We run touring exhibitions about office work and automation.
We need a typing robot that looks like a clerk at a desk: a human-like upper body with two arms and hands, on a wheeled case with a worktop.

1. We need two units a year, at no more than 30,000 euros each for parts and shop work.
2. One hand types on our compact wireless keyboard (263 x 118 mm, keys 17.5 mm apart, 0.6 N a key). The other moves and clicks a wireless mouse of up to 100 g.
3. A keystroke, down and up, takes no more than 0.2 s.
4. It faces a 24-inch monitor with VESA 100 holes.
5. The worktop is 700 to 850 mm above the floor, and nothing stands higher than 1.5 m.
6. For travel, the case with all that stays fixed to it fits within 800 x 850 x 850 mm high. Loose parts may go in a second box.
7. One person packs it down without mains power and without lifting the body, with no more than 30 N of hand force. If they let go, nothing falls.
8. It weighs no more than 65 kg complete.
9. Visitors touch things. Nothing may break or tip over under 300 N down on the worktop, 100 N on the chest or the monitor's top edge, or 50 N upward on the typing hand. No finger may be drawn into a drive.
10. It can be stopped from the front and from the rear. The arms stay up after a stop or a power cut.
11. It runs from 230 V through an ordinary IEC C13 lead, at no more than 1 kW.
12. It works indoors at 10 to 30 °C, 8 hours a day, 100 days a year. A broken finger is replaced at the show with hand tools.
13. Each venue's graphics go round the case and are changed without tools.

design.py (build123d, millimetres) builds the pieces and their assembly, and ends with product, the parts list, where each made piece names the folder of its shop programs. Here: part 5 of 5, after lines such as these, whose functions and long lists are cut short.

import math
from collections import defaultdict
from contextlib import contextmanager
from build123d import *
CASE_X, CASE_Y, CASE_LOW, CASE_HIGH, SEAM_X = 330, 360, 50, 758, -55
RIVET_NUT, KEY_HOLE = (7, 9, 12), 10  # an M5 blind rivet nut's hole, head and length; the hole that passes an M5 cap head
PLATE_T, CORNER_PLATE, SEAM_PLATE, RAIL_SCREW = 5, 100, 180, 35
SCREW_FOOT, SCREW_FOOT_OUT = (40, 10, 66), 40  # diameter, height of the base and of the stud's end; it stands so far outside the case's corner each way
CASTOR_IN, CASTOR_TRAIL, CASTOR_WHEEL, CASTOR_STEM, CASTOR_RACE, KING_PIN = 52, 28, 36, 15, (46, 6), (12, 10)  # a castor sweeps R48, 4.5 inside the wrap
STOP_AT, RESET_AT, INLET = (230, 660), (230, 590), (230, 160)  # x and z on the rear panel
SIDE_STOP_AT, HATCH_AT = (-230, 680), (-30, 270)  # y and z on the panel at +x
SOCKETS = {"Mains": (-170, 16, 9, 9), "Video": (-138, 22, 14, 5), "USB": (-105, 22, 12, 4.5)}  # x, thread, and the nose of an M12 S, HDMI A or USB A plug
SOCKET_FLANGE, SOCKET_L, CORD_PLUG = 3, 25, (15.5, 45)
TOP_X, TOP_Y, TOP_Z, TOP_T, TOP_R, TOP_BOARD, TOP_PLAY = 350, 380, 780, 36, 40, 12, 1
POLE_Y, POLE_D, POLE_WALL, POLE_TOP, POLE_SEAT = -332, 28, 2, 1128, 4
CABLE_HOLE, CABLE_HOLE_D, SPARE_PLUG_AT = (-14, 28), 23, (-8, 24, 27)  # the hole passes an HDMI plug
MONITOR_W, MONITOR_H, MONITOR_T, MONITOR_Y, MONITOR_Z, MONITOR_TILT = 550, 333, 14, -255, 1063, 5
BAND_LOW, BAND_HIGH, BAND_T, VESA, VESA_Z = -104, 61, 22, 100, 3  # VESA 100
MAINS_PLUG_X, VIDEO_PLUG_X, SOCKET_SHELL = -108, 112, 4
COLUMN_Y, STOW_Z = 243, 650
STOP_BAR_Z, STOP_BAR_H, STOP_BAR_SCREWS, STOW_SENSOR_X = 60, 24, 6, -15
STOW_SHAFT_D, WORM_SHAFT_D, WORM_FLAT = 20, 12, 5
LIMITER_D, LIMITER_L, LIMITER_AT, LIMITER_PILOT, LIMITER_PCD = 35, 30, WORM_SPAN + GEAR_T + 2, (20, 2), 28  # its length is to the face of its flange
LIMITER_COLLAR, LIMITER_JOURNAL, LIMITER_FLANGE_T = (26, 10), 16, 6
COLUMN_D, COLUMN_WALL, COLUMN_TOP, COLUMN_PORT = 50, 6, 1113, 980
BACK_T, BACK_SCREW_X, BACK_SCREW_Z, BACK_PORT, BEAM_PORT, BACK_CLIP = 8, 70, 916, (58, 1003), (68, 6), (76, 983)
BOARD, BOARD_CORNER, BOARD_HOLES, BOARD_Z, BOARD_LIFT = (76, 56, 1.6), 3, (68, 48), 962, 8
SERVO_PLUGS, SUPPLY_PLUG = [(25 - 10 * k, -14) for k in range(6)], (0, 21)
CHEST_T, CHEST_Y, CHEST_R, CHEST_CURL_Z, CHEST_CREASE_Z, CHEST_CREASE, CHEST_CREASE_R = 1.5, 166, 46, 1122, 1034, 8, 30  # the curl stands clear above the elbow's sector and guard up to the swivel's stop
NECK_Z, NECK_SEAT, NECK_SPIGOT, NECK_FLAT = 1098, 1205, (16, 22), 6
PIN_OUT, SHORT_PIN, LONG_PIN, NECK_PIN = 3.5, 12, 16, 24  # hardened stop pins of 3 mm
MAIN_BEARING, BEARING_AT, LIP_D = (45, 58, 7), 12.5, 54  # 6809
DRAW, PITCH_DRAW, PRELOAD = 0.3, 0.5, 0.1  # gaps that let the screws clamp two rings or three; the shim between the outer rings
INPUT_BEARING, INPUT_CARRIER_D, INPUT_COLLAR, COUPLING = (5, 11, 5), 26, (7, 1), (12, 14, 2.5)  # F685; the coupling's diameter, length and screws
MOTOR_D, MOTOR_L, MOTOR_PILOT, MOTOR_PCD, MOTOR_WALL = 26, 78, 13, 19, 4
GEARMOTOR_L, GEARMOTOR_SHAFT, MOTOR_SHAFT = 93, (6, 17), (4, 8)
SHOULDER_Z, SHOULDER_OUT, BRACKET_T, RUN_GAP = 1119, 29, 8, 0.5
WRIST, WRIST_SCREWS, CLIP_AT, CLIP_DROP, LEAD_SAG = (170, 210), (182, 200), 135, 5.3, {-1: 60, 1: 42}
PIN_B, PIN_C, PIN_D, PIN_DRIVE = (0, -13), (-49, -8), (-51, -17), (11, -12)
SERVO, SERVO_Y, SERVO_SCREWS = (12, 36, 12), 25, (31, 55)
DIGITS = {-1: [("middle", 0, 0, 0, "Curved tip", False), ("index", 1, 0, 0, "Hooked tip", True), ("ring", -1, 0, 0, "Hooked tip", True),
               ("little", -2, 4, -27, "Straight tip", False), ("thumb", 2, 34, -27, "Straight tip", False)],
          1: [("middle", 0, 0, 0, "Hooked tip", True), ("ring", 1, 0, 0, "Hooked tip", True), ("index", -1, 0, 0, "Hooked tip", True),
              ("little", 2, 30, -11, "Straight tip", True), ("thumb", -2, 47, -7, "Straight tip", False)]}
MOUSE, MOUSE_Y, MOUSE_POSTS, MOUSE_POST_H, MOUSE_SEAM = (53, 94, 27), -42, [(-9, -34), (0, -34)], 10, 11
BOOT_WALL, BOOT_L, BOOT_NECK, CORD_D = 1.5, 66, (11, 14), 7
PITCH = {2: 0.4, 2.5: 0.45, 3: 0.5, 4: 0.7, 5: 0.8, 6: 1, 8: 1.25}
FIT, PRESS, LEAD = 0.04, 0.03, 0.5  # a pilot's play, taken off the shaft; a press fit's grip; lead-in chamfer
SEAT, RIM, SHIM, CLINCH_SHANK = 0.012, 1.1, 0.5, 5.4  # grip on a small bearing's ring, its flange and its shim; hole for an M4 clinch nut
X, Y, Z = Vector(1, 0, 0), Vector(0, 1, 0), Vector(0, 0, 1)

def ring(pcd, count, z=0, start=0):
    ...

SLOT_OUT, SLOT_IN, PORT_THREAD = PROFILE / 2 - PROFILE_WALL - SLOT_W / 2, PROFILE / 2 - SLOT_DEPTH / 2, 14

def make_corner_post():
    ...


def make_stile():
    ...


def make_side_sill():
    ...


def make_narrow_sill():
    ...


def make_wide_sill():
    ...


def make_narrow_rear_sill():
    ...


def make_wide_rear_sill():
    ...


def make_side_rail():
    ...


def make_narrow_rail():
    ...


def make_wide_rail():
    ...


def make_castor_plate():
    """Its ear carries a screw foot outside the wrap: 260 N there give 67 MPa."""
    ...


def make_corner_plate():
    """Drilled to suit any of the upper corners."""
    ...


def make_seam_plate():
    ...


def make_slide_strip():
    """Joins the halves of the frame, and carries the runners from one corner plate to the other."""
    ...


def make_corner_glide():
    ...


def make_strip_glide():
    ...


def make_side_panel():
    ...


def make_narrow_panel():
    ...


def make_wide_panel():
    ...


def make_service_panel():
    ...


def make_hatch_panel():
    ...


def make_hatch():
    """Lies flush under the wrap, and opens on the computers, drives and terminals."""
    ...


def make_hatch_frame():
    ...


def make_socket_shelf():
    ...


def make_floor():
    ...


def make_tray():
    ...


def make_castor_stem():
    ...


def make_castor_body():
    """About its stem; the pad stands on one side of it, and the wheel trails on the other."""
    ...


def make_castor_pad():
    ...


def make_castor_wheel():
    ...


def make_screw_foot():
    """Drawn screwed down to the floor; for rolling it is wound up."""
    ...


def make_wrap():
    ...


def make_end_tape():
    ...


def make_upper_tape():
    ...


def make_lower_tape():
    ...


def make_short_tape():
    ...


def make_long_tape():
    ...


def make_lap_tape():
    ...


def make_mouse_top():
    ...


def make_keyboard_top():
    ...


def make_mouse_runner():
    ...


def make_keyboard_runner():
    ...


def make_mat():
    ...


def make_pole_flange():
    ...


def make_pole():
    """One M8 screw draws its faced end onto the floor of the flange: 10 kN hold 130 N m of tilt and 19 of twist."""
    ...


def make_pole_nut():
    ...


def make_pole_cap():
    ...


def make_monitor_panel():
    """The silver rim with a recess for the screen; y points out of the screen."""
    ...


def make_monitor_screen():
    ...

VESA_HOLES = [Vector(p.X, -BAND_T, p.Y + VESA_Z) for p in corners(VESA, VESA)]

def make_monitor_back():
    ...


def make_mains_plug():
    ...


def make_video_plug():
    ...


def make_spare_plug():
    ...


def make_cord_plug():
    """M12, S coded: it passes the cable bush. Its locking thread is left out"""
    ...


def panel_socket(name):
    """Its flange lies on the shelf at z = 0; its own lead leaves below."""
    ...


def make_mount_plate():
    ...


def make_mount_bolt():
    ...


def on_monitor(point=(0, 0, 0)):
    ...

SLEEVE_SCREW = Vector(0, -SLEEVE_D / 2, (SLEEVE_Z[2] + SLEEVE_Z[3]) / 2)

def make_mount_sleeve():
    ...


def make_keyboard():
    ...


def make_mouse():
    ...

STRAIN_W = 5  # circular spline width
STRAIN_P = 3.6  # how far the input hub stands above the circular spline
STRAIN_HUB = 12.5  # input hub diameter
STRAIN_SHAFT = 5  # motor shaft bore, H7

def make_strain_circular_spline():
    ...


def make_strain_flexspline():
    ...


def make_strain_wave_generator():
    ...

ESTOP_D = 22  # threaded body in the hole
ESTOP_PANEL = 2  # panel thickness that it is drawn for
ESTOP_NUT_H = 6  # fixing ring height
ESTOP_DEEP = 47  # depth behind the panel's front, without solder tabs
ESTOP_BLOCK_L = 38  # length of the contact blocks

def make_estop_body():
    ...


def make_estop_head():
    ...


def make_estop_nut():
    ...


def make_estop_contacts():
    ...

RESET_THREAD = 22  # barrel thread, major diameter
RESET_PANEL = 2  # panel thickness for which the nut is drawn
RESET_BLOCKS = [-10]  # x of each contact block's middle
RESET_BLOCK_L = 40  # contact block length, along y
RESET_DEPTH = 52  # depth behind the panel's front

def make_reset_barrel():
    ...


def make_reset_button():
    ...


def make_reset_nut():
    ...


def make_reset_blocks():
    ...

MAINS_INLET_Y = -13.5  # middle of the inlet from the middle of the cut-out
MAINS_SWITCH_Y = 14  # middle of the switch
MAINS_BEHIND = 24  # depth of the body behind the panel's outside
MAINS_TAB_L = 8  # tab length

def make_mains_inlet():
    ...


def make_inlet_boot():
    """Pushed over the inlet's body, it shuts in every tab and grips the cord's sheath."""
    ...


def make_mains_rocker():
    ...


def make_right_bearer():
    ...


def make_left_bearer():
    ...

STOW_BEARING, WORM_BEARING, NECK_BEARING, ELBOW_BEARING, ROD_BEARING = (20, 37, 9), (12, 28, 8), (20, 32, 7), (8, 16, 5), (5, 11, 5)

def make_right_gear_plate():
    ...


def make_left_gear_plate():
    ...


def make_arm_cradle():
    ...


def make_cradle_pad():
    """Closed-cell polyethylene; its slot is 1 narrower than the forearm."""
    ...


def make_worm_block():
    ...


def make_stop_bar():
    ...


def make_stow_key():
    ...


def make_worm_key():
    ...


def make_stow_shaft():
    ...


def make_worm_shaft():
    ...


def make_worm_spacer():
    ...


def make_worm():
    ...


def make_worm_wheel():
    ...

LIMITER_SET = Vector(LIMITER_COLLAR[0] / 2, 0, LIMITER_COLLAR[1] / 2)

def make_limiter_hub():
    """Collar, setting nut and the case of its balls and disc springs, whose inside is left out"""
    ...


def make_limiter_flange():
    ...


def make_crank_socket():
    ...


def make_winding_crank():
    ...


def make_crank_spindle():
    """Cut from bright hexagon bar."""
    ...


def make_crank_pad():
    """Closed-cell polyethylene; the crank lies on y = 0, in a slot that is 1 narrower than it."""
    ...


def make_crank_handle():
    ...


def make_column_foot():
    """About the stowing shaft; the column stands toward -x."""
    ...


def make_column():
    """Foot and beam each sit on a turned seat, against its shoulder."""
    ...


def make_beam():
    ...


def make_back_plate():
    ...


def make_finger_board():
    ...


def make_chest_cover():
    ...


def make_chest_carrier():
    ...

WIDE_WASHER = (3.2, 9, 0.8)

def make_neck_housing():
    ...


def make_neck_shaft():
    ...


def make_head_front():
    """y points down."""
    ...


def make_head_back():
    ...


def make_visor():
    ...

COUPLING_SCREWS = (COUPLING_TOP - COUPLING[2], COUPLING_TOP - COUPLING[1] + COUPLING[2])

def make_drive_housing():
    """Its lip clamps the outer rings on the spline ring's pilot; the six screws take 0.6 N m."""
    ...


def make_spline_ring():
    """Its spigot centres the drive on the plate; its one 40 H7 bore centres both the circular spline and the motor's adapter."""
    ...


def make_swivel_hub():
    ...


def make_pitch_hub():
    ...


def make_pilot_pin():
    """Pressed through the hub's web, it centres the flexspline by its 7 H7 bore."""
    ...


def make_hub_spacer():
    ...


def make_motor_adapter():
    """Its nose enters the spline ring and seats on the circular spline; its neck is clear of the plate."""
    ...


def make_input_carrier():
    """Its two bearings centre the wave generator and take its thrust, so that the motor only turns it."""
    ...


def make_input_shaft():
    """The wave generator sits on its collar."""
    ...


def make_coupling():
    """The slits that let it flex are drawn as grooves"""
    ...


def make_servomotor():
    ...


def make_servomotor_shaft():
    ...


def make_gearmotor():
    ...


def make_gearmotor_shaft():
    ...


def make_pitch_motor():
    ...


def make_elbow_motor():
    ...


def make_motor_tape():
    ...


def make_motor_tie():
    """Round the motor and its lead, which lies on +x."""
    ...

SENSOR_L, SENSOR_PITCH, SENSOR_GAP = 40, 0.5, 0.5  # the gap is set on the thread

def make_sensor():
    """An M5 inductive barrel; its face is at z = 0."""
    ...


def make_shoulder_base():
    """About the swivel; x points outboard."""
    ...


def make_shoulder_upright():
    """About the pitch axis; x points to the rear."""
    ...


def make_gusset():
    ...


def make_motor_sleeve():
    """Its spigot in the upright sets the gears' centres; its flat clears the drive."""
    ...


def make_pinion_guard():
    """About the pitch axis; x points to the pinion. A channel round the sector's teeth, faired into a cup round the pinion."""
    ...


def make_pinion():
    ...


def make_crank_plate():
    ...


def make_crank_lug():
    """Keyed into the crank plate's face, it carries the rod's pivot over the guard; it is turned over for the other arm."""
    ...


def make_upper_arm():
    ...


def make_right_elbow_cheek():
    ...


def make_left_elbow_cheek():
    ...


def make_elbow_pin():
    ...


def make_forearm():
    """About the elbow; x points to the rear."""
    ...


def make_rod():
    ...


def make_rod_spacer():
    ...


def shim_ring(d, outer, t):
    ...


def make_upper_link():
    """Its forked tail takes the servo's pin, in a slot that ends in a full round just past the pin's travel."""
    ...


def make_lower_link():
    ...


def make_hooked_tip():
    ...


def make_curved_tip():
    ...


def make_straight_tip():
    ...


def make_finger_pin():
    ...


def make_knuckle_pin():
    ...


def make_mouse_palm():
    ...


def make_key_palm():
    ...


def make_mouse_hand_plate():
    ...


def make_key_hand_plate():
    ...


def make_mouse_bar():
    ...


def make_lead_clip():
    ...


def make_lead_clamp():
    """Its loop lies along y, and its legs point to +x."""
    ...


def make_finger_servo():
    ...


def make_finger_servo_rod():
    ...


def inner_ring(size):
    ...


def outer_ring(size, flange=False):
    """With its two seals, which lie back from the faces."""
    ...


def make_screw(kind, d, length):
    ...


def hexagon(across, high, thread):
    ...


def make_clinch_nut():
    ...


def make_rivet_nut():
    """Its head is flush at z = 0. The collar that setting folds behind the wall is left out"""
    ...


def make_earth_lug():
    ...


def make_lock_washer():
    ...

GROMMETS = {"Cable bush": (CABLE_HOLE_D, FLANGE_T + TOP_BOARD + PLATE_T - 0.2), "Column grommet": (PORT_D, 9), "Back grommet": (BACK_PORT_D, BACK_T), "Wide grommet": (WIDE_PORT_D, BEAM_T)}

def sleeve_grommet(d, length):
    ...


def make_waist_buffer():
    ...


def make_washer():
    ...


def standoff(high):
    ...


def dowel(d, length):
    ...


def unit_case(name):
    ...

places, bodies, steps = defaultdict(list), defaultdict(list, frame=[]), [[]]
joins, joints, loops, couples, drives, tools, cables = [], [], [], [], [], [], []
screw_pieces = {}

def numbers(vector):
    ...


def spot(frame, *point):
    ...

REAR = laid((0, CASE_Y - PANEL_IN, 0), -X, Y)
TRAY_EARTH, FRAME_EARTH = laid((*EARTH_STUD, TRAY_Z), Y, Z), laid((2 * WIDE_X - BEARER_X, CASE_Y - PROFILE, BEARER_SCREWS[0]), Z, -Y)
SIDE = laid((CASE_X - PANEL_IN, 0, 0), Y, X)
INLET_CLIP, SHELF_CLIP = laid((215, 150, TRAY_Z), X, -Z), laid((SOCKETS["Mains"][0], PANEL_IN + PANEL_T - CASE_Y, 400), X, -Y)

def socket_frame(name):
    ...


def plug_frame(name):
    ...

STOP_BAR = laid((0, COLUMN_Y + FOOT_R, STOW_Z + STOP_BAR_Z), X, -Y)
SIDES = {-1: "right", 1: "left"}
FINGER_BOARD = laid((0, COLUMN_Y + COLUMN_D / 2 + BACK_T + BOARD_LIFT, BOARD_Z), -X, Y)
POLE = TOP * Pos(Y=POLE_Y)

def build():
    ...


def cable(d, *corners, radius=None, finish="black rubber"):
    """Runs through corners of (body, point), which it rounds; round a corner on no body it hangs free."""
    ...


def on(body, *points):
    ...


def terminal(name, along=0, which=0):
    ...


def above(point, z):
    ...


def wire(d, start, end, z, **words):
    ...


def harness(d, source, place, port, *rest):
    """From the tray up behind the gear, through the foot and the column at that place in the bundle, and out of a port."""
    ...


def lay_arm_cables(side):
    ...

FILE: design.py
def lay_cables():
    rear = lambda at, x, y, z: spot(REAR, x - at[0], y + at[1], z)
    tabs, mains = -MAINS_BEHIND - MAINS_TAB_L, lambda along: terminal("Mains terminals", along)
    for x, colour in ((-4, "brown"), (4, "blue")):
        link = rear(INLET, math.copysign(7, x), MAINS_INLET_Y - 2, tabs), rear(INLET, x, MAINS_SWITCH_Y - 3.5, tabs)
        cable(2.5, *on("frame", link[0], link[0] - Y * 12, link[1] - Y * 12, link[1]), finish=colour + " plastic")
    for x, y, colour in ((-4, MAINS_SWITCH_Y + 3.5, "brown"), (4, MAINS_SWITCH_Y + 3.5, "blue"), (0, MAINS_INLET_Y + 2, "green yellow")):
        tab, sheath = rear(INLET, x, y, tabs), rear(INLET, x / 3, math.copysign(1.2, y), 2 - BOOT_L)
        cable(2.5, *on("frame", tab, tab - Y * 12, sheath + Y * 7, sheath), finish=colour + " plastic")
    clipped = lambda clip, along: spot(clip, 0, along, -CLIP_DROP)
    cable(CORD_D, *on("frame", rear(INLET, 0, 0, 2 - BOOT_L), rear(INLET, 0, 0, -BOOT_L - 40), clipped(INLET_CLIP, -45), clipped(INLET_CLIP, 40), above(clipped(INLET_CLIP, 75), 165), above(mains(20), 165), mains(20)), radius=22)
    barrel = lambda place, out=0: spot(place, 17 + out, 0, 2.9)
    for way_there in ((mains(11), above(mains(11), 138), above(barrel(TRAY_EARTH, 22), 138), barrel(TRAY_EARTH, 22), barrel(TRAY_EARTH)),
                      (mains(5), above(mains(5), 142), above(barrel(FRAME_EARTH), 142), barrel(FRAME_EARTH))):
        cable(2.5, *on("frame", *way_there), finish="green yellow plastic")
    supply, logic, fuses, relay, controller = (lambda along, name=name: terminal(name, along) for name in ("Power supply", "Logic supply", "Fuse block", "Safety relay", "Motion controller"))
    wire(CORD_D, mains(-3), supply(38), 215)
    wire(CORD_D, mains(-12), logic(38), 207)
    socket_tail = lambda name, down=0: spot(socket_frame(name), 0, 0, -SOCKET_L - down)
    cable(CORD_D, *on("frame", mains(-21), above(mains(-21), 224), above(socket_tail("Mains"), 224), clipped(SHELF_CLIP, -70), clipped(SHELF_CLIP, 70), socket_tail("Mains", 40), socket_tail("Mains")))
    for d, name, along, z in ((5, "Video", 0, 190), (3.5, "USB", 18, 180)):
        wire(d, terminal("Computer", along, 1), socket_tail(name), z)
    contactor = lambda along, which: terminal("Contactor", along, which)
    red, yellow = {"finish": "red plastic"}, {"finish": "yellow plastic"}
    for start, end, z in ((supply(0), contactor(-12, 0), 180), (contactor(12, 0), contactor(-12, 1), 180), (contactor(12, 1), fuses(-32), 180)):
        wire(8, start, end, z, **red)
    wire(5, logic(0), fuses(-23), 170, **red)
    for k, which in enumerate((3, 4)):
        wire(6, fuses(-15 + 8 * k), terminal("Servo drive", -12, which), 190 + 7 * k, **red)
    wire(5, fuses(1), terminal("Converter", -12), 150, **red)
    wire(5, fuses(9), controller(50), 186, **red)
    wire(4, fuses(17), relay(14), 178, **red)
    for k in range(2):
        wire(5, fuses(32 - 7 * k), terminal("Computer", 40, k), 168, **red)
        wire(4, relay(7 * k), contactor(0, k), 198, **yellow)
    wire(5, controller(-50), terminal("Servo drive", 4), 150, finish="violet plastic")
    wire(4, controller(42), terminal("Converter", 4), 178, finish="violet plastic")
    for k in range(6):
        if k != 3:
            wire(5, terminal("Servo drive", -5, k), terminal("Servo drive", -12, k + 1), 145, **red)
        wire(5, terminal("Servo drive", 4, k), terminal("Servo drive", 4, k + 1), 155, finish="violet plastic")
    wire(5, terminal("Computer", -30), controller(-35), 232, finish="grey plastic")
    for k, (at, x, y, z) in enumerate(((STOP_AT, 5, -ESTOP_BLOCK_L / 2, 8 - ESTOP_DEEP), (RESET_AT, RESET_BLOCKS[0], -RESET_BLOCK_L / 2, 8 - RESET_DEPTH))):
        start, end = rear(at, x, y, z), relay(-7 - 7 * k)
        cable(4, *on("frame", start, start - Z * 22, start + Vector(-30, -20, -60), above(start + Vector(-30, -20, 0), 250), above(end, 215), end), **yellow)
    start, end = spot(SIDE, SIDE_STOP_AT[0] + 5, SIDE_STOP_AT[1] + ESTOP_BLOCK_L / 2, 8 - ESTOP_DEEP), rear(STOP_AT, 5, ESTOP_BLOCK_L / 2, 8 - ESTOP_DEEP)
    cable(4, *on("frame", start, above(start, 722), (start.X, end.Y, 722), above(end, 722), end), **yellow)
    tail = spot(STOP_BAR, STOW_SENSOR_X, 0, -SENSOR_GAP - SENSOR_L - 3)
    cable(3, *on("frame", tail, tail + Y * 20, above(tail + Y * 20, 280), above(controller(16), 220), controller(16)))

    harness(4, terminal("Servo drive", 12, 3), (-2.25, 0), False, ("torso", (-2.25, COLUMN_Y, NECK_Z - GEARMOTOR_L)))
    board, port = spot(FINGER_BOARD, *SUPPLY_PLUG, BOARD[2]), Vector(BACK_PORT[0], COLUMN_Y, BACK_PORT[1] - 6)
    harness(4, terminal("Converter", 14), (6.75, 0), True, *on("torso", above(port, COLUMN_PORT - 2.25), port + Y * 20, port + Y * 72, board + Y * 30, board))
    for side in SIDES:
        lay_arm_cables(side)

    hole = lambda x, y, z: Vector(CABLE_HOLE[0] + x, POLE_Y + CABLE_HOLE[1] + y, z)
    tail = lambda x, length: on_monitor((x, -BAND_T / 2, BAND_LOW - length)).position
    top, spare = "keyboard top", spot(POLE, *SPARE_PLUG_AT) - Z * 20

    def to_shelf(name, start, level, length):
        end = spot(plug_frame(name), 0, 0, -length)
        return on(top, above(start, level)) + on(f"{name} lead", above(end, level), end)

    cable(CORD_D, *on(top, tail(MAINS_PLUG_X, 52), (-112, -288, 846), (-72, -215, 856), (-8, -245, 852), hole(-4, -2, 824)), *to_shelf("Mains", hole(-4, -2, 0), 712, CORD_PLUG[1]), radius=40)
    cable(5, *on(top, tail(VIDEO_PLUG_X, 36), (112, -287, 850), (45, -296, 816), hole(1, 5.3, 812)), *to_shelf("Video", hole(1, 5.3, 0), 700, 36), radius=40)
    cable(3.5, *on(top, spare), *to_shelf("USB", spare, 680, 20))


def made(material, finish, *names):
    return {name: {"folder": name.lower().replace(" ", "_"), "material": material, "finish": finish} for name in names}


def bought(name, material, finish, grams, **words):
    return {"bought": name, "material": material, "finish": finish, "grams": grams} | words


def threads(size, points, along, depth, male=False, pitch=None):
    return [{"male": male, "d": size, "pitch": pitch or PITCH[size], "from": numbers(p), "to": numbers(Vector(p) + along * depth)} for p in points]


def bearing_pair(name, sold_as, grams):
    return {f"{name} bearing {ring_name}": bought(sold_as, "bearing steel", "ground steel", round(grams * share, 1)) for ring_name, share in (("outer", 0.65), ("inner", 0.35))}

def piece_list():
    wave, castor = "strain wave reducer, cup component set 11, 100 to 1, 5 N m", "low levelling swivel castor 45 high, wheel 36, swivel radius 48, stem M8 x 15, 50 kg"
    motor, gearmotor = "DC servomotor 26 mm, 24 V 30 W 2 A, 48 mN m, with 500 line encoder", "planetary gear motor 26 mm, 24 V 1.2 A, 43 to 1, 140 rpm, 1 N m, with 500 line encoder"
    servo, monitor, mount = "micro linear servo actuator 8 V 0.4 A, 15 N, 50 mm/s, clevis rod", "monitor 24 inch 230 V 25 W, VESA 100", "monitor pole mount head for a 28 pole, tilting, VESA 75 and 100"
    hook, face = "self-adhesive hook and loop tape 25 mm", threads(2.5, ring(MOTOR_PCD, 4, 0, 45), -Z, 5)
    stop, reset = "emergency stop button 22 mm, 40 mm head, twist release, 2 NC", "industrial push button 22 mm, momentary, flush, 1 NO"
    inlet, bright = "IEC appliance inlet with switch and fuse T6.3A, C14, 10 A, screwed", "polished aluminium"
    limiter = "ball-detent torque limiter (slip clutch) 35 mm, bore 12, flange on its own bearing, set to 3 N m"
    pitch_motor = "DC servomotor 26 mm, 24 V 30 W 2 A, 48 mN m, with spring-applied brake 24 V 0.15 A 50 mN m, 500 line encoder and one socket"
    elbow_motor = "planetary gear motor 26 mm, 24 V 1.2 A, 43 to 1, 140 rpm, 1 N m, with spring-applied brake 24 V 0.15 A 30 mN m, 500 line encoder and one socket"
    ports = threads(5, [(0, 0, 0)], Z, PORT_THREAD) + threads(5, [(0, 0, CASE_HIGH - CASE_LOW)], -Z, PORT_THREAD)
    return {
        **made("aluminium 6063-T6", "anodised aluminium", "Side sill", "Narrow sill", "Wide sill", "Narrow rear sill", "Wide rear sill", "Side rail", "Narrow rail", "Wide rail", "Right bearer", "Left bearer"),
        **made("aluminium 5052-H32", "aluminium", "Castor plate", "Corner plate", "Seam plate", "Slide strip", "Mouse runner", "Keyboard runner", "Tray", "Chest carrier", "Mouse bar",
               "Hatch frame", "Socket shelf", "Arm cradle"),
        **made("aluminium 5052-H32", "#c4c6c6 paint", "Chest cover"),
        **made("ABS", "#d4d3da plastic", "Side panel", "Narrow panel", "Wide panel", "Service panel", "Hatch panel", "Hatch"),
        **made("foam", "#303030 foam", "Cradle pad", "Crank pad"),
        **made("plywood", "plywood", "Floor"),
        **made("plywood", "#5c5c5e paint", "Mouse top", "Keyboard top"),
        **made("rubber", "#383838 rubber", "Mat"),
        "Wrap": made("PET", "#d0d1da plastic", "Wrap")["Wrap"] | {"flexible": True},
        **made("mild steel S235", "black paint", "Pole"),
        **made("mild steel S235", "steel", "Pole nut"),
        **made("aluminium 6061-T6", "aluminium", "Right gear plate", "Left gear plate", "Worm block", "Stop bar", "Winding crank", "Column foot", "Neck housing", "Input carrier"),
        **made("aluminium 6061-T6", "dark grey anodised aluminium", "Back plate"),
        **made("aluminium 6061-T6", bright, "Pole flange", "Column", "Beam", "Drive housing", "Motor adapter", "Shoulder base", "Shoulder upright", "Gusset", "Motor sleeve",
               "Upper arm", "Right elbow cheek", "Left elbow cheek", "Forearm", "Rod", "Mouse hand plate", "Key hand plate", "Hub spacer"),
        **made("aluminium 7075-T6", bright, "Swivel hub", "Pitch hub", "Crank plate", "Crank lug", "Neck shaft"),
        **made("steel C45", "blackened steel", "Spline ring", "Stow shaft", "Worm shaft", "Worm spacer", "Pinion", "Crank socket", "Crank spindle"),
        **made("stainless steel 303", "stainless steel", "Input shaft", "Pilot pin", "Elbow pin", "Rod spacer"),
        **made("brass C360", "brass", "Finger pin", "Knuckle pin"),
        **made("resin", "#f0eee6 plastic", "Mouse palm", "Key palm", "Upper link", "Lower link", "Hooked tip", "Curved tip", "Straight tip"),
        **made("PA12", "grey plastic", "Pinion guard"),
        **made("PA12", "#e4e4ea paint", "Head front", "Head back"),
        **made("acrylic", "black plastic", "Visor"),
        **made("FR4", "green plastic", "Finger board"),
        **{name: bought(f"shopfitting profile 30 x 30, {shape} for 3 mm panels, cut to {CASE_HIGH - CASE_LOW}, ends tapped M5", "aluminium 6063-T6", "anodised aluminium", grams, threads=ports)
           for name, shape, grams in (("Corner post", "quarter round, two grooves", 592), ("Stile", "square, one groove", 608))},
        "Rivet nut": bought("blind rivet nut M5, countersunk head, knurled, sheet 1.5-3.5, steel", "zinc steel", "zinc steel", 1.7, threads=threads(5, [(0, 0, -RIVET_NUT[2] / 2)], -Z, RIVET_NUT[2] / 2)),
        "Castor stem": bought(castor, "steel", "zinc steel", 70, threads=threads(8, [(0, 0, CASE_LOW - PLATE_T)], Z, CASTOR_STEM, True)),
        "Castor": bought(castor, "aluminium", "#c8c6bc paint", 150),
        "Castor pad": bought(castor, "rubber", "black rubber", 30),
        "Castor wheel": bought(castor, "PA6", "black plastic", 25),
        "Screw foot": bought("levelling foot 40 mm, steel, stud M8 x 50", "steel", "zinc steel", 120, threads=threads(8, [(0, 0, SCREW_FOOT[2] - 50)], Z, 50, True)),
        **{name: bought("self-adhesive PET sheet 1 mm, cut to shape", "PET", "#f0eee6 plastic", grams) for name, grams in (("Corner glide", 10.8), ("Strip glide", 16.4))},
        **{name: bought(hook, "fabric", "black fabric", grams) for name, grams in (("Short tape", 3), ("Long tape", 12), ("Lap tape", 7), ("End tape", 7), ("Upper tape", 2), ("Lower tape", 2))},
        "Monitor back": bought(monitor, "ABS", "#141416 plastic", 2300, threads=threads(4, VESA_HOLES, Y, 10)),
        "Monitor rim": bought(monitor, "ABS", "silver plastic", 900),
        "Monitor screen": bought(monitor, "glass", "black plastic", 500),
        "Mount plate": bought(mount, "steel", "black paint", 260),
        "Mount bolt": bought(mount, "steel", "zinc steel", 20),
        "Mount sleeve": bought(mount, "steel", "black paint", 200, threads=threads(5, [SLEEVE_SCREW], Y, 4)),
        "Pole cap": bought("ribbed tube plug 28 x 2", "LDPE", "black plastic", 4),
        "Mains plug": bought("IEC C13 connector on its cord, 10 A", "PVC", "black plastic", 30),
        "Video plug": bought("HDMI plug on its cable", "PVC", "black plastic", 12),
        "Keyboard": bought("compact wireless keyboard, 17.5 key pitch", "ABS", "#2c2e30 plastic", 280),
        "Mouse": bought("wireless mouse, with two M3 inserts", "ABS", "black plastic", 80, threads=threads(3, [(x, y - MOUSE_Y, MOUSE[2]) for x, y in MOUSE_POSTS], -Z, 8)),  # the shop sets the inserts
        **{name: bought(f"male-female hexagon standoff M3 x {high} + 6", "brass", "brass", 2, threads=threads(3, [(0, 0, high)], -Z, high - 1) + threads(3, [(0, 0, 0)], -Z, 6, True))
           for name, high in (("Mouse post", MOUSE_POST_H), ("Board standoff", BOARD_LIFT))},
        "Worm": bought("worm, module 2, single start, right hand, bore 12", "steel C45", "steel", 250),
        "Worm wheel": bought("worm wheel, module 2, 50 teeth, bore 20", "phosphor bronze", "bronze", 1450),
        "Stow key": bought("parallel key DIN 6885 A 6 x 6 x 100", "steel C45", "steel", 28),
        "Worm key": bought("parallel key DIN 6885 A 4 x 4 x 40", "steel C45", "steel", 5),
        "Limiter hub": bought(limiter, "steel", "blackened steel", 95, threads=threads(4, [LIMITER_SET], -X, (LIMITER_COLLAR[0] - WORM_SHAFT_D) / 2)),
        "Limiter flange": bought(limiter, "steel", "steel", 35, threads=threads(2.5, ring(LIMITER_PCD, 6, LIMITER_L), -Z, LIMITER_FLANGE_T - 1)),
        "Crank handle": bought("revolving handle 18 x 55, M6", "PA6", "black plastic", 25, threads=threads(6, [(0, 0, 0)], -Z, 10, True)),
        **bearing_pair("Main", "thin section ball bearing 6809-2RS, 45 x 58 x 7", 40),
        **bearing_pair("Stow", "ball bearing 6904-2RS, 20 x 37 x 9", 37),
        **bearing_pair("Worm", "angular contact ball bearing 7001 AC, sealed, 12 x 28 x 8", 22),
        **bearing_pair("Neck", "ball bearing 6804-ZZ, 20 x 32 x 7", 18),
        **bearing_pair("Elbow", "flanged ball bearing F688-ZZ, 8 x 16 x 5", 4.5),
        **bearing_pair("Rod", "ball bearing 685-ZZ, 5 x 11 x 5", 2),
        **bearing_pair("Input", "flanged ball bearing F685-ZZ, 5 x 11 x 5", 2.2),
        "Coupling": bought("slit shaft coupling 12 x 14, bores 4 and 5, 0.3 N m", "aluminium", "aluminium", 3.4,
                           threads=[t for z, d in zip(COUPLING_SCREWS, (STRAIN_SHAFT, MOTOR_SHAFT[0])) for t in threads(COUPLING[2], [(d / 2, 0, z)], X, (COUPLING[0] - d) / 2)]),
        "Circular spline": bought(wave, "cast iron", "grey steel", 25),
        "Flexspline": bought(wave, "alloy steel", "bright steel", 10, flexible=True),
        "Wave generator": bought(wave, "bearing steel", "bright steel", 15, threads=[t for side in (X, -Y) for t in threads(2, [side * STRAIN_SHAFT / 2 + Z * (STRAIN_W + STRAIN_P / 2)], side, (STRAIN_HUB - STRAIN_SHAFT) / 2)]),
        "Servomotor": bought(motor, "steel", "#b5aa8c steel", 190, threads=face),
        "Servomotor shaft": bought(motor, "steel", "steel", 2.3),
        "Gearmotor": bought(gearmotor, "steel", "steel", 220, threads=face),
        "Gearmotor shaft": bought(gearmotor, "steel", "steel", 6),
        "Pitch motor": bought(pitch_motor, "steel", "#b5aa8c steel", 230, threads=face),
        "Pitch motor shaft": bought(pitch_motor, "steel", "steel", 2.3),
        "Elbow motor": bought(elbow_motor, "steel", "steel", 260, threads=face),
        "Elbow motor shaft": bought(elbow_motor, "steel", "steel", 6),
        "Motor tape": bought("polyimide tape 13 mm", "polyimide", "#c08a10 plastic", 0.5),
        "Motor tie": bought("cable tie 3 x 100", "PA6", "black plastic", 0.3, flexible=True),
        "Finger servo": bought(servo, "aluminium", "grey anodised aluminium", 15, threads=threads(2, [(0, y, PIN_DRIVE[1] + SERVO[2] / 2) for y in SERVO_SCREWS], -Z, 3.8)),
        "Finger servo rod": bought(servo, "stainless steel", "stainless steel", 3),
        "Sensor": bought("inductive sensor M5 x 0.5, 24 V PNP, 1 mm on any metal", "stainless steel", "stainless steel", 6, threads=threads(5, [(0, 0, 0)], -Z, SENSOR_L - 1, True, SENSOR_PITCH)),
        **{name: bought(f"hardened dowel pin ISO 8734 3 x {length}", "bearing steel", "ground steel", round(0.055 * length, 1)) for name, length in (("Stop pin", SHORT_PIN), ("Long stop pin", LONG_PIN), ("Neck pin", NECK_PIN))},
        **{f"Nut M{d}": {"bought": f"ISO4032 M{d}"} for d in (3, 5, 8)},
        "Sensor nut": {"bought": "ISO4035 M5x0.5"}, "Washer M5": {"bought": "ISO7089 M5"},
        "Washer M3": bought("large washer ISO 7093 M3", "stainless steel", "stainless steel", 0.35),
        "Elbow shim": bought("shim ring 8 x 11 x 0.5", "steel", "steel", 0.2),
        "Small shim": bought("shim ring 5 x 8 x 0.5", "steel", "steel", 0.12),
        "Preload shim": bought("precision shim ring 54 x 58 x 0.1", "steel", "steel", 0.27),
        "Stop barrel": bought(stop, "pa6", "black plastic", 14, threads=threads(ESTOP_D, [(0, 0, -0.5)], -Z, 12.5, True, 1.5)),
        "Stop button": bought(stop, "pa6", "red plastic", 14),
        "Stop nut": bought(stop, "pa6", "grey plastic", 4, threads=threads(ESTOP_D, [(0, 0, -ESTOP_PANEL)], -Z, ESTOP_NUT_H, False, 1.5)),
        "Stop contacts": bought(stop, "pa6", "grey plastic", 28),
        "Reset barrel": bought(reset, "pa66", "black plastic", 12, threads=threads(RESET_THREAD, [(0, 0, -1)], -Z, 13, True, 1.5)),
        "Reset button": bought(reset, "pc", "blue plastic", 2.5),
        "Reset nut": bought(reset, "pa66", "grey plastic", 3, threads=threads(RESET_THREAD, [(0, 0, -RESET_PANEL)], -Z, 5, False, 1.5)),
        "Reset contacts": bought(reset, "pa66", "grey plastic", 19),
        "Mains inlet": bought(inlet, "pa6", "black plastic", 28),
        "Mains rocker": bought(inlet, "pc", "red plastic", 1.5),
        "Inlet boot": bought("insulating boot for an IEC inlet module", "PVC", "black plastic", 22),
        "Clinch nut": {"bought": "CLINCH M4"},
        "Earth lug": bought("earth ring terminal M5, crimped", "copper", "tin", 1.5),
        "Lock washer": bought("serrated lock washer M5", "steel", "zinc steel", 0.22),
        **{name: bought(f"sleeve cable grommet for a {d} mm hole, {length:.0f} deep", "rubber", "black rubber", round(0.004 * d * length, 1)) for name, (d, length) in GROMMETS.items()},
        "Waist buffer": bought("rubber buffer 15 x 30, one stud M4 x 10", "rubber", "black rubber", 9, threads=threads(4, [(0, 0, 0)], -Z, 10, True)),
        "Lead clip": bought("self-adhesive cable clip, 8 mm", "PA6", "black plastic", 0.5),
        "Lead clamp": bought("nylon P-clip 8 mm, 10 wide, M4, black", "PA6", "black plastic", 0.75, flexible=True),
        "Spare plug": bought("USB plug on its cable", "PVC", "black plastic", 5),
        "Power supply": bought("enclosed power supply 230 V to 24 V 750 W 31 A", "aluminium", "aluminium", 1400),
        "Logic supply": bought("enclosed power supply 230 V to 24 V 108 W 4.5 A", "aluminium", "aluminium", 340),
        "Contactor": bought("contactor 32 A DC, coil 24 V, with mirror contact", "PA6", "grey plastic", 280),
        "Fuse block": bought("covered blade fuse block, two buses, 8 ways, 40 A", "PA6", "black plastic", 120),
        "Servo drive": bought("servo drive 24 V 5 A with logic supply input, encoder input, brake output 24 V 0.5 A and CAN bus", "aluminium", "black anodised aluminium", 90),
        "Motion controller": bought("motion controller 24 V 5 W with CAN bus, RS-485 and 8 inputs", "aluminium", "black anodised aluminium", 300),
        "Safety relay": bought("two-channel safety relay 24 V with contactor monitoring, manual reset", "PA6", "yellow plastic", 250),
        "Converter": bought("DC converter 24 V to 8 V 5 A", "aluminium", "aluminium", 110),
        "Mains terminals": bought("covered mains terminal block 230 V 16 A with earth foot", "PA6", "grey plastic", 80),
        **{f"{name} socket": bought(sold_as, "PA6", "black plastic", 14, threads=threads(SOCKETS[name][1], [(0, 0, 0)], -Z, SOCKET_L - 1, True, 1.5))
           for name, sold_as in (("Mains", "panel socket M12 S, 2 + PE, 630 V 12 A, with cord"), ("Video", "HDMI panel socket M22, with lead"), ("USB", "USB panel socket M22, with lead"))},
        **{f"Socket nut M{d}": bought(f"lock nut M{d} x 1.5", "PA6", "black plastic", 1.5, threads=threads(d, [(0, 0, 0)], Z, 5, False, 1.5)) for d in (16, 22)},
        "Cord plug": bought("plug M12 S, 2 + PE, 630 V 12 A, moulded on its cord", "PVC", "black plastic", 18),
        "Computer": bought("fanless mini computer 24 V 30 W", "aluminium", "black anodised aluminium", 800),
        **screw_pieces,
    }


if __name__ == "__main__":
    stops = build()
    lay_cables()

    def copies(name, piece):
        return [place * piece for place in places[name]]

    assembly = Compound(children=[
        *copies("Corner post", make_corner_post()),  # Corner post
        *copies("Stile", make_stile()),  # Stile
        *copies("Side sill", make_side_sill()),  # Side sill
        *copies("Narrow sill", make_narrow_sill()),  # Narrow sill
        *copies("Wide sill", make_wide_sill()),  # Wide sill
        *copies("Narrow rear sill", make_narrow_rear_sill()),  # Narrow rear sill
        *copies("Wide rear sill", make_wide_rear_sill()),  # Wide rear sill
        *copies("Rivet nut", make_rivet_nut()),  # Rivet nut
        *copies("Castor plate", make_castor_plate()),  # Castor plate
        *copies("Seam plate", make_seam_plate()),  # Seam plate
        *copies("Castor stem", make_castor_stem()),  # Castor stem
        *copies("Castor", make_castor_body()),  # Castor
        *copies("Castor pad", make_castor_pad()),  # Castor pad
        *copies("Castor wheel", make_castor_wheel()),  # Castor wheel
        *copies("Screw foot", make_screw_foot()),  # Screw foot
        *copies("Nut M8", hexagon(13, 6.8, 8)),  # Nut M8
        *copies("Floor", make_floor()),  # Floor
        *copies("Washer M5", make_washer()),  # Washer M5
        *copies("Tray", make_tray()),  # Tray
        *copies("Clinch nut", make_clinch_nut()),  # Clinch nut
        *copies("Servo drive", unit_case("Servo drive")),  # Servo drive
        *copies("Motion controller", unit_case("Motion controller")),  # Motion controller
        *copies("Safety relay", unit_case("Safety relay")),  # Safety relay
        *copies("Converter", unit_case("Converter")),  # Converter
        *copies("Mains terminals", unit_case("Mains terminals")),  # Mains terminals
        *copies("Power supply", unit_case("Power supply")),  # Power supply
        *copies("Logic supply", unit_case("Logic supply")),  # Logic supply
        *copies("Contactor", unit_case("Contactor")),  # Contactor
        *copies("Fuse block", unit_case("Fuse block")),  # Fuse block
        *copies("Computer", unit_case("Computer")),  # Computer
        *copies("Lock washer", make_lock_washer()),  # Lock washer
        *copies("Earth lug", make_earth_lug()),  # Earth lug
        *copies("Nut M5", hexagon(8, 4.7, 5)),  # Nut M5
        *copies("Cord plug", make_cord_plug()),  # Cord plug
        *copies("Side panel", make_side_panel()),  # Side panel
        *copies("Narrow panel", make_narrow_panel()),  # Narrow panel
        *copies("Wide panel", make_wide_panel()),  # Wide panel
        *copies("Service panel", make_service_panel()),  # Service panel
        *copies("Hatch panel", make_hatch_panel()),  # Hatch panel
        *copies("Hatch frame", make_hatch_frame()),  # Hatch frame
        *copies("Hatch", make_hatch()),  # Hatch
        *copies("Stop barrel", make_estop_body()),  # Stop barrel
        *copies("Stop button", make_estop_head()),  # Stop button
        *copies("Stop nut", make_estop_nut()),  # Stop nut
        *copies("Stop contacts", make_estop_contacts()),  # Stop contacts
        *copies("Reset barrel", make_reset_barrel()),  # Reset barrel
        *copies("Reset button", make_reset_button()),  # Reset button
        *copies("Reset nut", make_reset_nut()),  # Reset nut
        *copies("Reset contacts", make_reset_blocks()),  # Reset contacts
        *copies("Mains inlet", make_mains_inlet()),  # Mains inlet
        *copies("Mains rocker", make_mains_rocker()),  # Mains rocker
        *copies("Inlet boot", make_inlet_boot()),  # Inlet boot
        *copies("Nut M3", hexagon(5.5, 2.4, 3)),  # Nut M3
        *copies("Side rail", make_side_rail()),  # Side rail
        *copies("Narrow rail", make_narrow_rail()),  # Narrow rail
        *copies("Wide rail", make_wide_rail()),  # Wide rail
        *copies("Corner plate", make_corner_plate()),  # Corner plate
        *copies("Slide strip", make_slide_strip()),  # Slide strip
        *copies("Corner glide", make_corner_glide()),  # Corner glide
        *copies("Strip glide", make_strip_glide()),  # Strip glide
        *copies("Socket shelf", make_socket_shelf()),  # Socket shelf
        *copies("Mains socket", panel_socket("Mains")),  # Mains socket
        *copies("Video socket", panel_socket("Video")),  # Video socket
        *copies("USB socket", panel_socket("USB")),  # USB socket
        *copies("Socket nut M16", hexagon(20, 5, 16)),  # Socket nut M16
        *copies("Socket nut M22", hexagon(26, 5, 22)),  # Socket nut M22
        *copies("Stow shaft", make_stow_shaft()),  # Stow shaft
        *copies("Stow key", make_stow_key()),  # Stow key
        *copies("Column foot", make_column_foot()),  # Column foot
        *copies("Wide grommet", sleeve_grommet(*GROMMETS["Wide grommet"])),  # Wide grommet
        *copies("Column", make_column()),  # Column
        *copies("Worm wheel", make_worm_wheel()),  # Worm wheel
        *copies("Stow bearing outer", outer_ring(STOW_BEARING)),  # Stow bearing outer
        *copies("Stow bearing inner", inner_ring(STOW_BEARING)),  # Stow bearing inner
        *copies("Worm shaft", make_worm_shaft()),  # Worm shaft
        *copies("Worm key", make_worm_key()),  # Worm key
        *copies("Worm", make_worm()),  # Worm
        *copies("Worm spacer", make_worm_spacer()),  # Worm spacer
        *copies("Worm bearing outer", outer_ring(WORM_BEARING)),  # Worm bearing outer
        *copies("Worm bearing inner", inner_ring(WORM_BEARING)),  # Worm bearing inner
        *copies("Worm block", make_worm_block()),  # Worm block
        *copies("Limiter hub", make_limiter_hub()),  # Limiter hub
        *copies("Limiter flange", make_limiter_flange()),  # Limiter flange
        *copies("Crank socket", make_crank_socket()),  # Crank socket
        *copies("Stop bar", make_stop_bar()),  # Stop bar
        *copies("Right gear plate", make_right_gear_plate()),  # Right gear plate
        *copies("Right bearer", make_right_bearer()),  # Right bearer
        *copies("Left gear plate", make_left_gear_plate()),  # Left gear plate
        *copies("Left bearer", make_left_bearer()),  # Left bearer
        *copies("Sensor", make_sensor()),  # Sensor
        *copies("Sensor nut", hexagon(8, 2.5, 5)),  # Sensor nut
        *copies("Arm cradle", make_arm_cradle()),  # Arm cradle
        *copies("Cradle pad", make_cradle_pad()),  # Cradle pad
        *copies("Beam", make_beam()),  # Beam
        *copies("Back plate", make_back_plate()),  # Back plate
        *copies("Column grommet", sleeve_grommet(*GROMMETS["Column grommet"])),  # Column grommet
        *copies("Back grommet", sleeve_grommet(*GROMMETS["Back grommet"])),  # Back grommet
        *copies("Lead clip", make_lead_clip()),  # Lead clip
        *copies("Board standoff", standoff(BOARD_LIFT)),  # Board standoff
        *copies("Finger board", make_finger_board()),  # Finger board
        *copies("Chest carrier", make_chest_carrier()),  # Chest carrier
        *copies("Neck housing", make_neck_housing()),  # Neck housing
        *copies("Gearmotor", make_gearmotor()),  # Gearmotor
        *copies("Gearmotor shaft", make_gearmotor_shaft()),  # Gearmotor shaft
        *copies("Neck bearing outer", outer_ring(NECK_BEARING)),  # Neck bearing outer
        *copies("Neck bearing inner", inner_ring(NECK_BEARING)),  # Neck bearing inner
        *copies("Neck shaft", make_neck_shaft()),  # Neck shaft
        *copies("Washer M3", shim_ring(*WIDE_WASHER)),  # Washer M3
        *copies("Neck pin", dowel(3, NECK_PIN)),  # Neck pin
        *copies("Stop pin", dowel(3, SHORT_PIN)),  # Stop pin
        *copies("Swivel hub", make_swivel_hub()),  # Swivel hub
        *copies("Pilot pin", make_pilot_pin()),  # Pilot pin
        *copies("Flexspline", make_strain_flexspline()),  # Flexspline
        *copies("Main bearing outer", outer_ring(MAIN_BEARING)),  # Main bearing outer
        *copies("Main bearing inner", inner_ring(MAIN_BEARING)),  # Main bearing inner
        *copies("Preload shim", shim_ring(LIP_D, MAIN_BEARING[1] - FIT, PRELOAD)),  # Preload shim
        *copies("Drive housing", make_drive_housing()),  # Drive housing
        *copies("Long stop pin", dowel(3, LONG_PIN)),  # Long stop pin
        *copies("Spline ring", make_spline_ring()),  # Spline ring
        *copies("Circular spline", make_strain_circular_spline()),  # Circular spline
        *copies("Motor adapter", make_motor_adapter()),  # Motor adapter
        *copies("Servomotor", make_servomotor()),  # Servomotor
        *copies("Servomotor shaft", make_servomotor_shaft()),  # Servomotor shaft
        *copies("Input shaft", make_input_shaft()),  # Input shaft
        *copies("Input carrier", make_input_carrier()),  # Input carrier
        *copies("Input bearing outer", outer_ring(INPUT_BEARING, flange=True)),  # Input bearing outer
        *copies("Input bearing inner", inner_ring(INPUT_BEARING)),  # Input bearing inner
        *copies("Small shim", shim_ring(5.1, 8, SHIM)),  # Small shim
        *copies("Coupling", make_coupling()),  # Coupling
        *copies("Wave generator", make_strain_wave_generator()),  # Wave generator
        *copies("Hub spacer", make_hub_spacer()),  # Hub spacer
        *copies("Motor tape", make_motor_tape()),  # Motor tape
        *copies("Motor tie", make_motor_tie()),  # Motor tie
        *copies("Shoulder base", make_shoulder_base()),  # Shoulder base
        *copies("Shoulder upright", make_shoulder_upright()),  # Shoulder upright
        *copies("Gusset", make_gusset()),  # Gusset
        *copies("Pitch hub", make_pitch_hub()),  # Pitch hub
        *copies("Pitch motor", make_pitch_motor()),  # Pitch motor
        *copies("Pitch motor shaft", make_servomotor_shaft()),  # Pitch motor shaft
        *copies("Elbow motor", make_elbow_motor()),  # Elbow motor
        *copies("Elbow motor shaft", make_gearmotor_shaft()),  # Elbow motor shaft
        *copies("Lead clamp", make_lead_clamp()),  # Lead clamp
        *copies("Motor sleeve", make_motor_sleeve()),  # Motor sleeve
        *copies("Pinion", make_pinion()),  # Pinion
        *copies("Crank plate", make_crank_plate()),  # Crank plate
        *copies("Pinion guard", make_pinion_guard()),  # Pinion guard
        *copies("Crank lug", make_crank_lug()),  # Crank lug
        *copies("Upper arm", make_upper_arm()),  # Upper arm
        *copies("Elbow shim", shim_ring(8.1, 11, RUN_GAP)),  # Elbow shim
        *copies("Forearm", make_forearm()),  # Forearm
        *copies("Elbow bearing outer", outer_ring(ELBOW_BEARING, flange=True)),  # Elbow bearing outer
        *copies("Elbow bearing inner", inner_ring(ELBOW_BEARING)),  # Elbow bearing inner
        *copies("Right elbow cheek", make_right_elbow_cheek()),  # Right elbow cheek
        *copies("Elbow pin", make_elbow_pin()),  # Elbow pin
        *copies("Rod spacer", make_rod_spacer()),  # Rod spacer
        *copies("Rod", make_rod()),  # Rod
        *copies("Rod bearing outer", outer_ring(ROD_BEARING)),  # Rod bearing outer
        *copies("Rod bearing inner", inner_ring(ROD_BEARING)),  # Rod bearing inner
        *copies("Mouse palm", make_mouse_palm()),  # Mouse palm
        *copies("Curved tip", make_curved_tip()),  # Curved tip
        *copies("Lower link", make_lower_link()),  # Lower link
        *copies("Finger pin", make_finger_pin()),  # Finger pin
        *copies("Knuckle pin", make_knuckle_pin()),  # Knuckle pin
        *copies("Upper link", make_upper_link()),  # Upper link
        *copies("Finger servo", make_finger_servo()),  # Finger servo
        *copies("Finger servo rod", make_finger_servo_rod()),  # Finger servo rod
        *copies("Hooked tip", make_hooked_tip()),  # Hooked tip
        *copies("Straight tip", make_straight_tip()),  # Straight tip
        *copies("Mouse hand plate", make_mouse_hand_plate()),  # Mouse hand plate
        *copies("Key hand plate", make_key_hand_plate()),  # Key hand plate
        *copies("Mouse", make_mouse()),  # Mouse
        *copies("Mouse post", standoff(MOUSE_POST_H)),  # Mouse post
        *copies("Mouse bar", make_mouse_bar()),  # Mouse bar
        *copies("Left elbow cheek", make_left_elbow_cheek()),  # Left elbow cheek
        *copies("Key palm", make_key_palm()),  # Key palm
        *copies("Waist buffer", make_waist_buffer()),  # Waist buffer
        *copies("Chest cover", make_chest_cover()),  # Chest cover
        *copies("Head front", make_head_front()),  # Head front
        *copies("Visor", make_visor()),  # Visor
        *copies("Head back", make_head_back()),  # Head back
        *copies("Short tape", make_short_tape()),  # Short tape
        *copies("Long tape", make_long_tape()),  # Long tape
        *copies("Wrap", make_wrap()),  # Wrap
        *copies("Lap tape", make_lap_tape()),  # Lap tape
        *copies("End tape", make_end_tape()),  # End tape
        *copies("Upper tape", make_upper_tape()),  # Upper tape
        *copies("Lower tape", make_lower_tape()),  # Lower tape
        *copies("Winding crank", make_winding_crank()),  # Winding crank
        *copies("Crank spindle", make_crank_spindle()),  # Crank spindle
        *copies("Crank handle", make_crank_handle()),  # Crank handle
        *copies("Crank pad", make_crank_pad()),  # Crank pad
        *copies("Mouse top", make_mouse_top()),  # Mouse top
        *copies("Mouse runner", make_mouse_runner()),  # Mouse runner
        *copies("Mat", make_mat()),  # Mat
        *copies("Keyboard top", make_keyboard_top()),  # Keyboard top
        *copies("Keyboard runner", make_keyboard_runner()),  # Keyboard runner
        *copies("Keyboard", make_keyboard()),  # Keyboard
        *copies("Pole flange", make_pole_flange()),  # Pole flange
        *copies("Pole", make_pole()),  # Pole
        *copies("Pole nut", make_pole_nut()),  # Pole nut
        *copies("Monitor back", make_monitor_back()),  # Monitor back
        *copies("Monitor rim", make_monitor_panel()),  # Monitor rim
        *copies("Monitor screen", make_monitor_screen()),  # Monitor screen
        *copies("Mount plate", make_mount_plate()),  # Mount plate
        *copies("Mount bolt", make_mount_bolt()),  # Mount bolt
        *copies("Mount sleeve", make_mount_sleeve()),  # Mount sleeve
        *copies("Pole cap", make_pole_cap()),  # Pole cap
        *copies("Mains plug", make_mains_plug()),  # Mains plug
        *copies("Video plug", make_video_plug()),  # Video plug
        *copies("Cable bush", sleeve_grommet(*GROMMETS["Cable bush"])),  # Cable bush
        *copies("Spare plug", make_spare_plug()),  # Spare plug
        *copies("Button screw M3x14", make_screw("Button", 3, 14)),  # Button screw M3x14
        *copies("Button screw M3x6", make_screw("Button", 3, 6)),  # Button screw M3x6
        *copies("Button screw M4x10", make_screw("Button", 4, 10)),  # Button screw M4x10
        *copies("Button screw M4x6", make_screw("Button", 4, 6)),  # Button screw M4x6
        *copies("Button screw M4x8", make_screw("Button", 4, 8)),  # Button screw M4x8
        *copies("Button screw M5x10", make_screw("Button", 5, 10)),  # Button screw M5x10
        *copies("Button screw M5x14", make_screw("Button", 5, 14)),  # Button screw M5x14
        *copies("Button screw M5x20", make_screw("Button", 5, 20)),  # Button screw M5x20
        *copies("Cap screw M2.5x12", make_screw("Cap", 2.5, 12)),  # Cap screw M2.5x12
        *copies("Cap screw M2.5x20", make_screw("Cap", 2.5, 20)),  # Cap screw M2.5x20
        *copies("Cap screw M2.5x8", make_screw("Cap", 2.5, 8)),  # Cap screw M2.5x8
        *copies("Cap screw M2x6", make_screw("Cap", 2, 6)),  # Cap screw M2x6
        *copies("Cap screw M3x10", make_screw("Cap", 3, 10)),  # Cap screw M3x10
        *copies("Cap screw M3x16", make_screw("Cap", 3, 16)),  # Cap screw M3x16
        *copies("Cap screw M3x20", make_screw("Cap", 3, 20)),  # Cap screw M3x20
        *copies("Cap screw M3x25", make_screw("Cap", 3, 25)),  # Cap screw M3x25
        *copies("Cap screw M3x30", make_screw("Cap", 3, 30)),  # Cap screw M3x30
        *copies("Cap screw M3x45", make_screw("Cap", 3, 45)),  # Cap screw M3x45
        *copies("Cap screw M4x20", make_screw("Cap", 4, 20)),  # Cap screw M4x20
        *copies("Cap screw M4x30", make_screw("Cap", 4, 30)),  # Cap screw M4x30
        *copies("Cap screw M4x6", make_screw("Cap", 4, 6)),  # Cap screw M4x6
        *copies("Cap screw M5x12", make_screw("Cap", 5, 12)),  # Cap screw M5x12
        *copies("Cap screw M5x16", make_screw("Cap", 5, 16)),  # Cap screw M5x16
        *copies("Cap screw M5x20", make_screw("Cap", 5, 20)),  # Cap screw M5x20
        *copies("Cap screw M6x16", make_screw("Cap", 6, 16)),  # Cap screw M6x16
        *copies("Countersunk screw M3x10", make_screw("Countersunk", 3, 10)),  # Countersunk screw M3x10
        *copies("Countersunk screw M3x12", make_screw("Countersunk", 3, 12)),  # Countersunk screw M3x12
        *copies("Countersunk screw M3x16", make_screw("Countersunk", 3, 16)),  # Countersunk screw M3x16
        *copies("Countersunk screw M4x12", make_screw("Countersunk", 4, 12)),  # Countersunk screw M4x12
        *copies("Countersunk screw M4x16", make_screw("Countersunk", 4, 16)),  # Countersunk screw M4x16
        *copies("Countersunk screw M4x22", make_screw("Countersunk", 4, 22)),  # Countersunk screw M4x22
        *copies("Countersunk screw M5x16", make_screw("Countersunk", 5, 16)),  # Countersunk screw M5x16
        *copies("Countersunk screw M5x22", make_screw("Countersunk", 5, 22)),  # Countersunk screw M5x22
        *copies("Countersunk screw M8x25", make_screw("Countersunk", 8, 25)),  # Countersunk screw M8x25
        *copies("Set screw M2.5x3", make_screw("Set", 2.5, 3)),  # Set screw M2.5x3
        *copies("Set screw M2x3", make_screw("Set", 2, 3)),  # Set screw M2x3
        *copies("Set screw M3x4", make_screw("Set", 3, 4)),  # Set screw M3x4
        *copies("Set screw M4x8", make_screw("Set", 4, 8)),  # Set screw M4x8
        *copies("Set screw M5x6", make_screw("Set", 5, 6)),  # Set screw M5x6
        *copies("Set screw M5x8", make_screw("Set", 5, 8)),  # Set screw M5x8
        *copies("Tapping screw 2.9x9.5", make_screw("Tapping", 2.9, 9.5)),  # Tapping screw 2.9x9.5
    ])

    typing = [f"left {digit[0]}" for digit in DIGITS[1] if digit[-1]]
    strike = lambda name, down=9, dip={}, rise={}: [{"move": {name: down} | dip, "seconds": 0.15}, {"move": {name: -8} | rise, "seconds": 0.15}]
    on_mat = {3: -2.66, 8: -7.45, 12: -11.58}  # pitch, and the elbow's angle that keeps the mouse on its mat
    point_at = lambda swivel, pitch, **more: {"move": {"right swivel": swivel, "right pitch": pitch, "right elbow": on_mat[pitch]} | more, "seconds": 0.45}
    product = {
        "name": "Typing robot on its travelling case",
        "yearly": 2,
        "pieces": piece_list(),
        "bodies": bodies, "joins": joins, "joints": joints, "stops": stops, "loops": loops, "couples": couples, "drives": drives, "tools": tools,

        # 230 V: inlet, fuse T6.3A and two-pole switch, all under the boot; a sheathed cord to the terminals; cords to both supplies and to the monitor's socket.
        #   Earth: in each cord, and from the terminals to the tray's and the frame's own screws. Air enters at the rear slots and leaves round the column.
        # 24 V 4.5 A logic rail, 3.9 A used: logic supply, fuse block (3 A each), then motion controller, both computers, and safety relay with the contactors' coils.
        #   The drives' logic and encoders take it from the controller in the CAN cable, so that no count is lost in a stop.
        # 24 V 31 A motor rail, 13.2 A rated and 26.8 A with every motor at its peak: power supply, two contactors of 32 A in series (4 mm2), fuse block,
        #   then 15 A to drives 1 to 4 (13.8 A at peak), 15 A to drives 5 to 7 (11.9 A), both on 2.5 mm2, and 3 A to the converter.
        #   The two stop buttons, in series on both channels, and the reset button go to the relay, which drops the contactors and leaves the logic running.
        #   Drives 1 to 3 right swivel, pitch, elbow; 4 neck; 5 to 7 left swivel, pitch, elbow: one cable each for motor, encoder and brake, through the column.
        #   Pitch and elbow have spring-applied brakes of 0.15 A on the brake outputs of drives 2, 3, 6 and 7. These draw on the motor rail, so a stop or a loss of mains
        #   closes them. Their cables cross each swivel in a free loop between a clamp on the beam and one on the shoulder's base, and end in the motors' sockets.
        # 8 V 5 A finger rail: converter to the finger board, in one cable with the controller's RS-485; one three-core lead to each of six servos.
        # Controller inputs: both swivel sensors and the column's upright sensor. The neck homes on its stop pins. Each arm homes at low current: the elbow folds
        #   until the arm's pin meets its slot's end, the swivel finds its sensor, and the folded arm swings forward until the crank plate meets the housing's pin.
        #   Swivels and neck stand upright and have no brake; for travel the arms lie in the cradle.
        # The plugs on the units, motors and board are left out, and the cables end where they sit
        "cables": cables,
        "order": steps[0],
        "show": [
            {"move": {"neck": 30, "left swivel": -16, "left pitch": -6, "left elbow": 4.95} | dict.fromkeys(typing, -8), "seconds": 0.8},
            *strike("left index"), *strike("left ring"), *strike("left middle"),
            {"move": {"left swivel": 4, "left pitch": -2, "left elbow": 1.1}, "seconds": 0.5},
            *strike("left middle"), *strike("left little", 9, {"left elbow": 0.82}, {"left elbow": 1.1}), *strike("left index"),
            point_at(9, 3, neck=0), point_at(3, 8, neck=-30), point_at(-9, 12), *strike("right index", 4.7), point_at(-4, 8), *strike("right ring", 4.7), point_at(0, 3),
            {"move": dict.fromkeys(["neck", "left swivel", "left pitch", "left elbow", "right swivel", "right pitch", "right elbow", "right index", "right ring", *typing], 0), "seconds": 0.6},
        ],
        "spec": {
            "grams": 52700,
            "volts": 230, "watts": 900, "mates": [["Mount plate-1", "VESA 100"]],
            "work": [{"drive": "crank", "by": "arm", "out": "stow", "travel": 90, "newtons": 40000}],
            # a visitor who leans on a worktop, pushes the chest or the monitor, or shoves a forearm
            "loads": [{"on": "Mouse top-1", "newtons": 300, "way": [0, 0, -1], "at": [-100, -250, TOP_Z]},
                      {"on": "Keyboard top-1", "newtons": 300, "way": [0, 0, -1], "at": [20, 40, TOP_Z]},
                      {"on": "Chest cover-1", "newtons": 100, "way": [0, 1, 0], "at": [0, CHEST_Y, CHEST_CREASE_Z]},
                      {"on": "Monitor back-1", "newtons": 100, "way": [0, 1, 0], "at": numbers(on_monitor((0, 0, MONITOR_H / 2)).position)},
                      {"on": "Key hand plate-1", "newtons": 50, "way": [0, 0, 1]}],
        },
    }
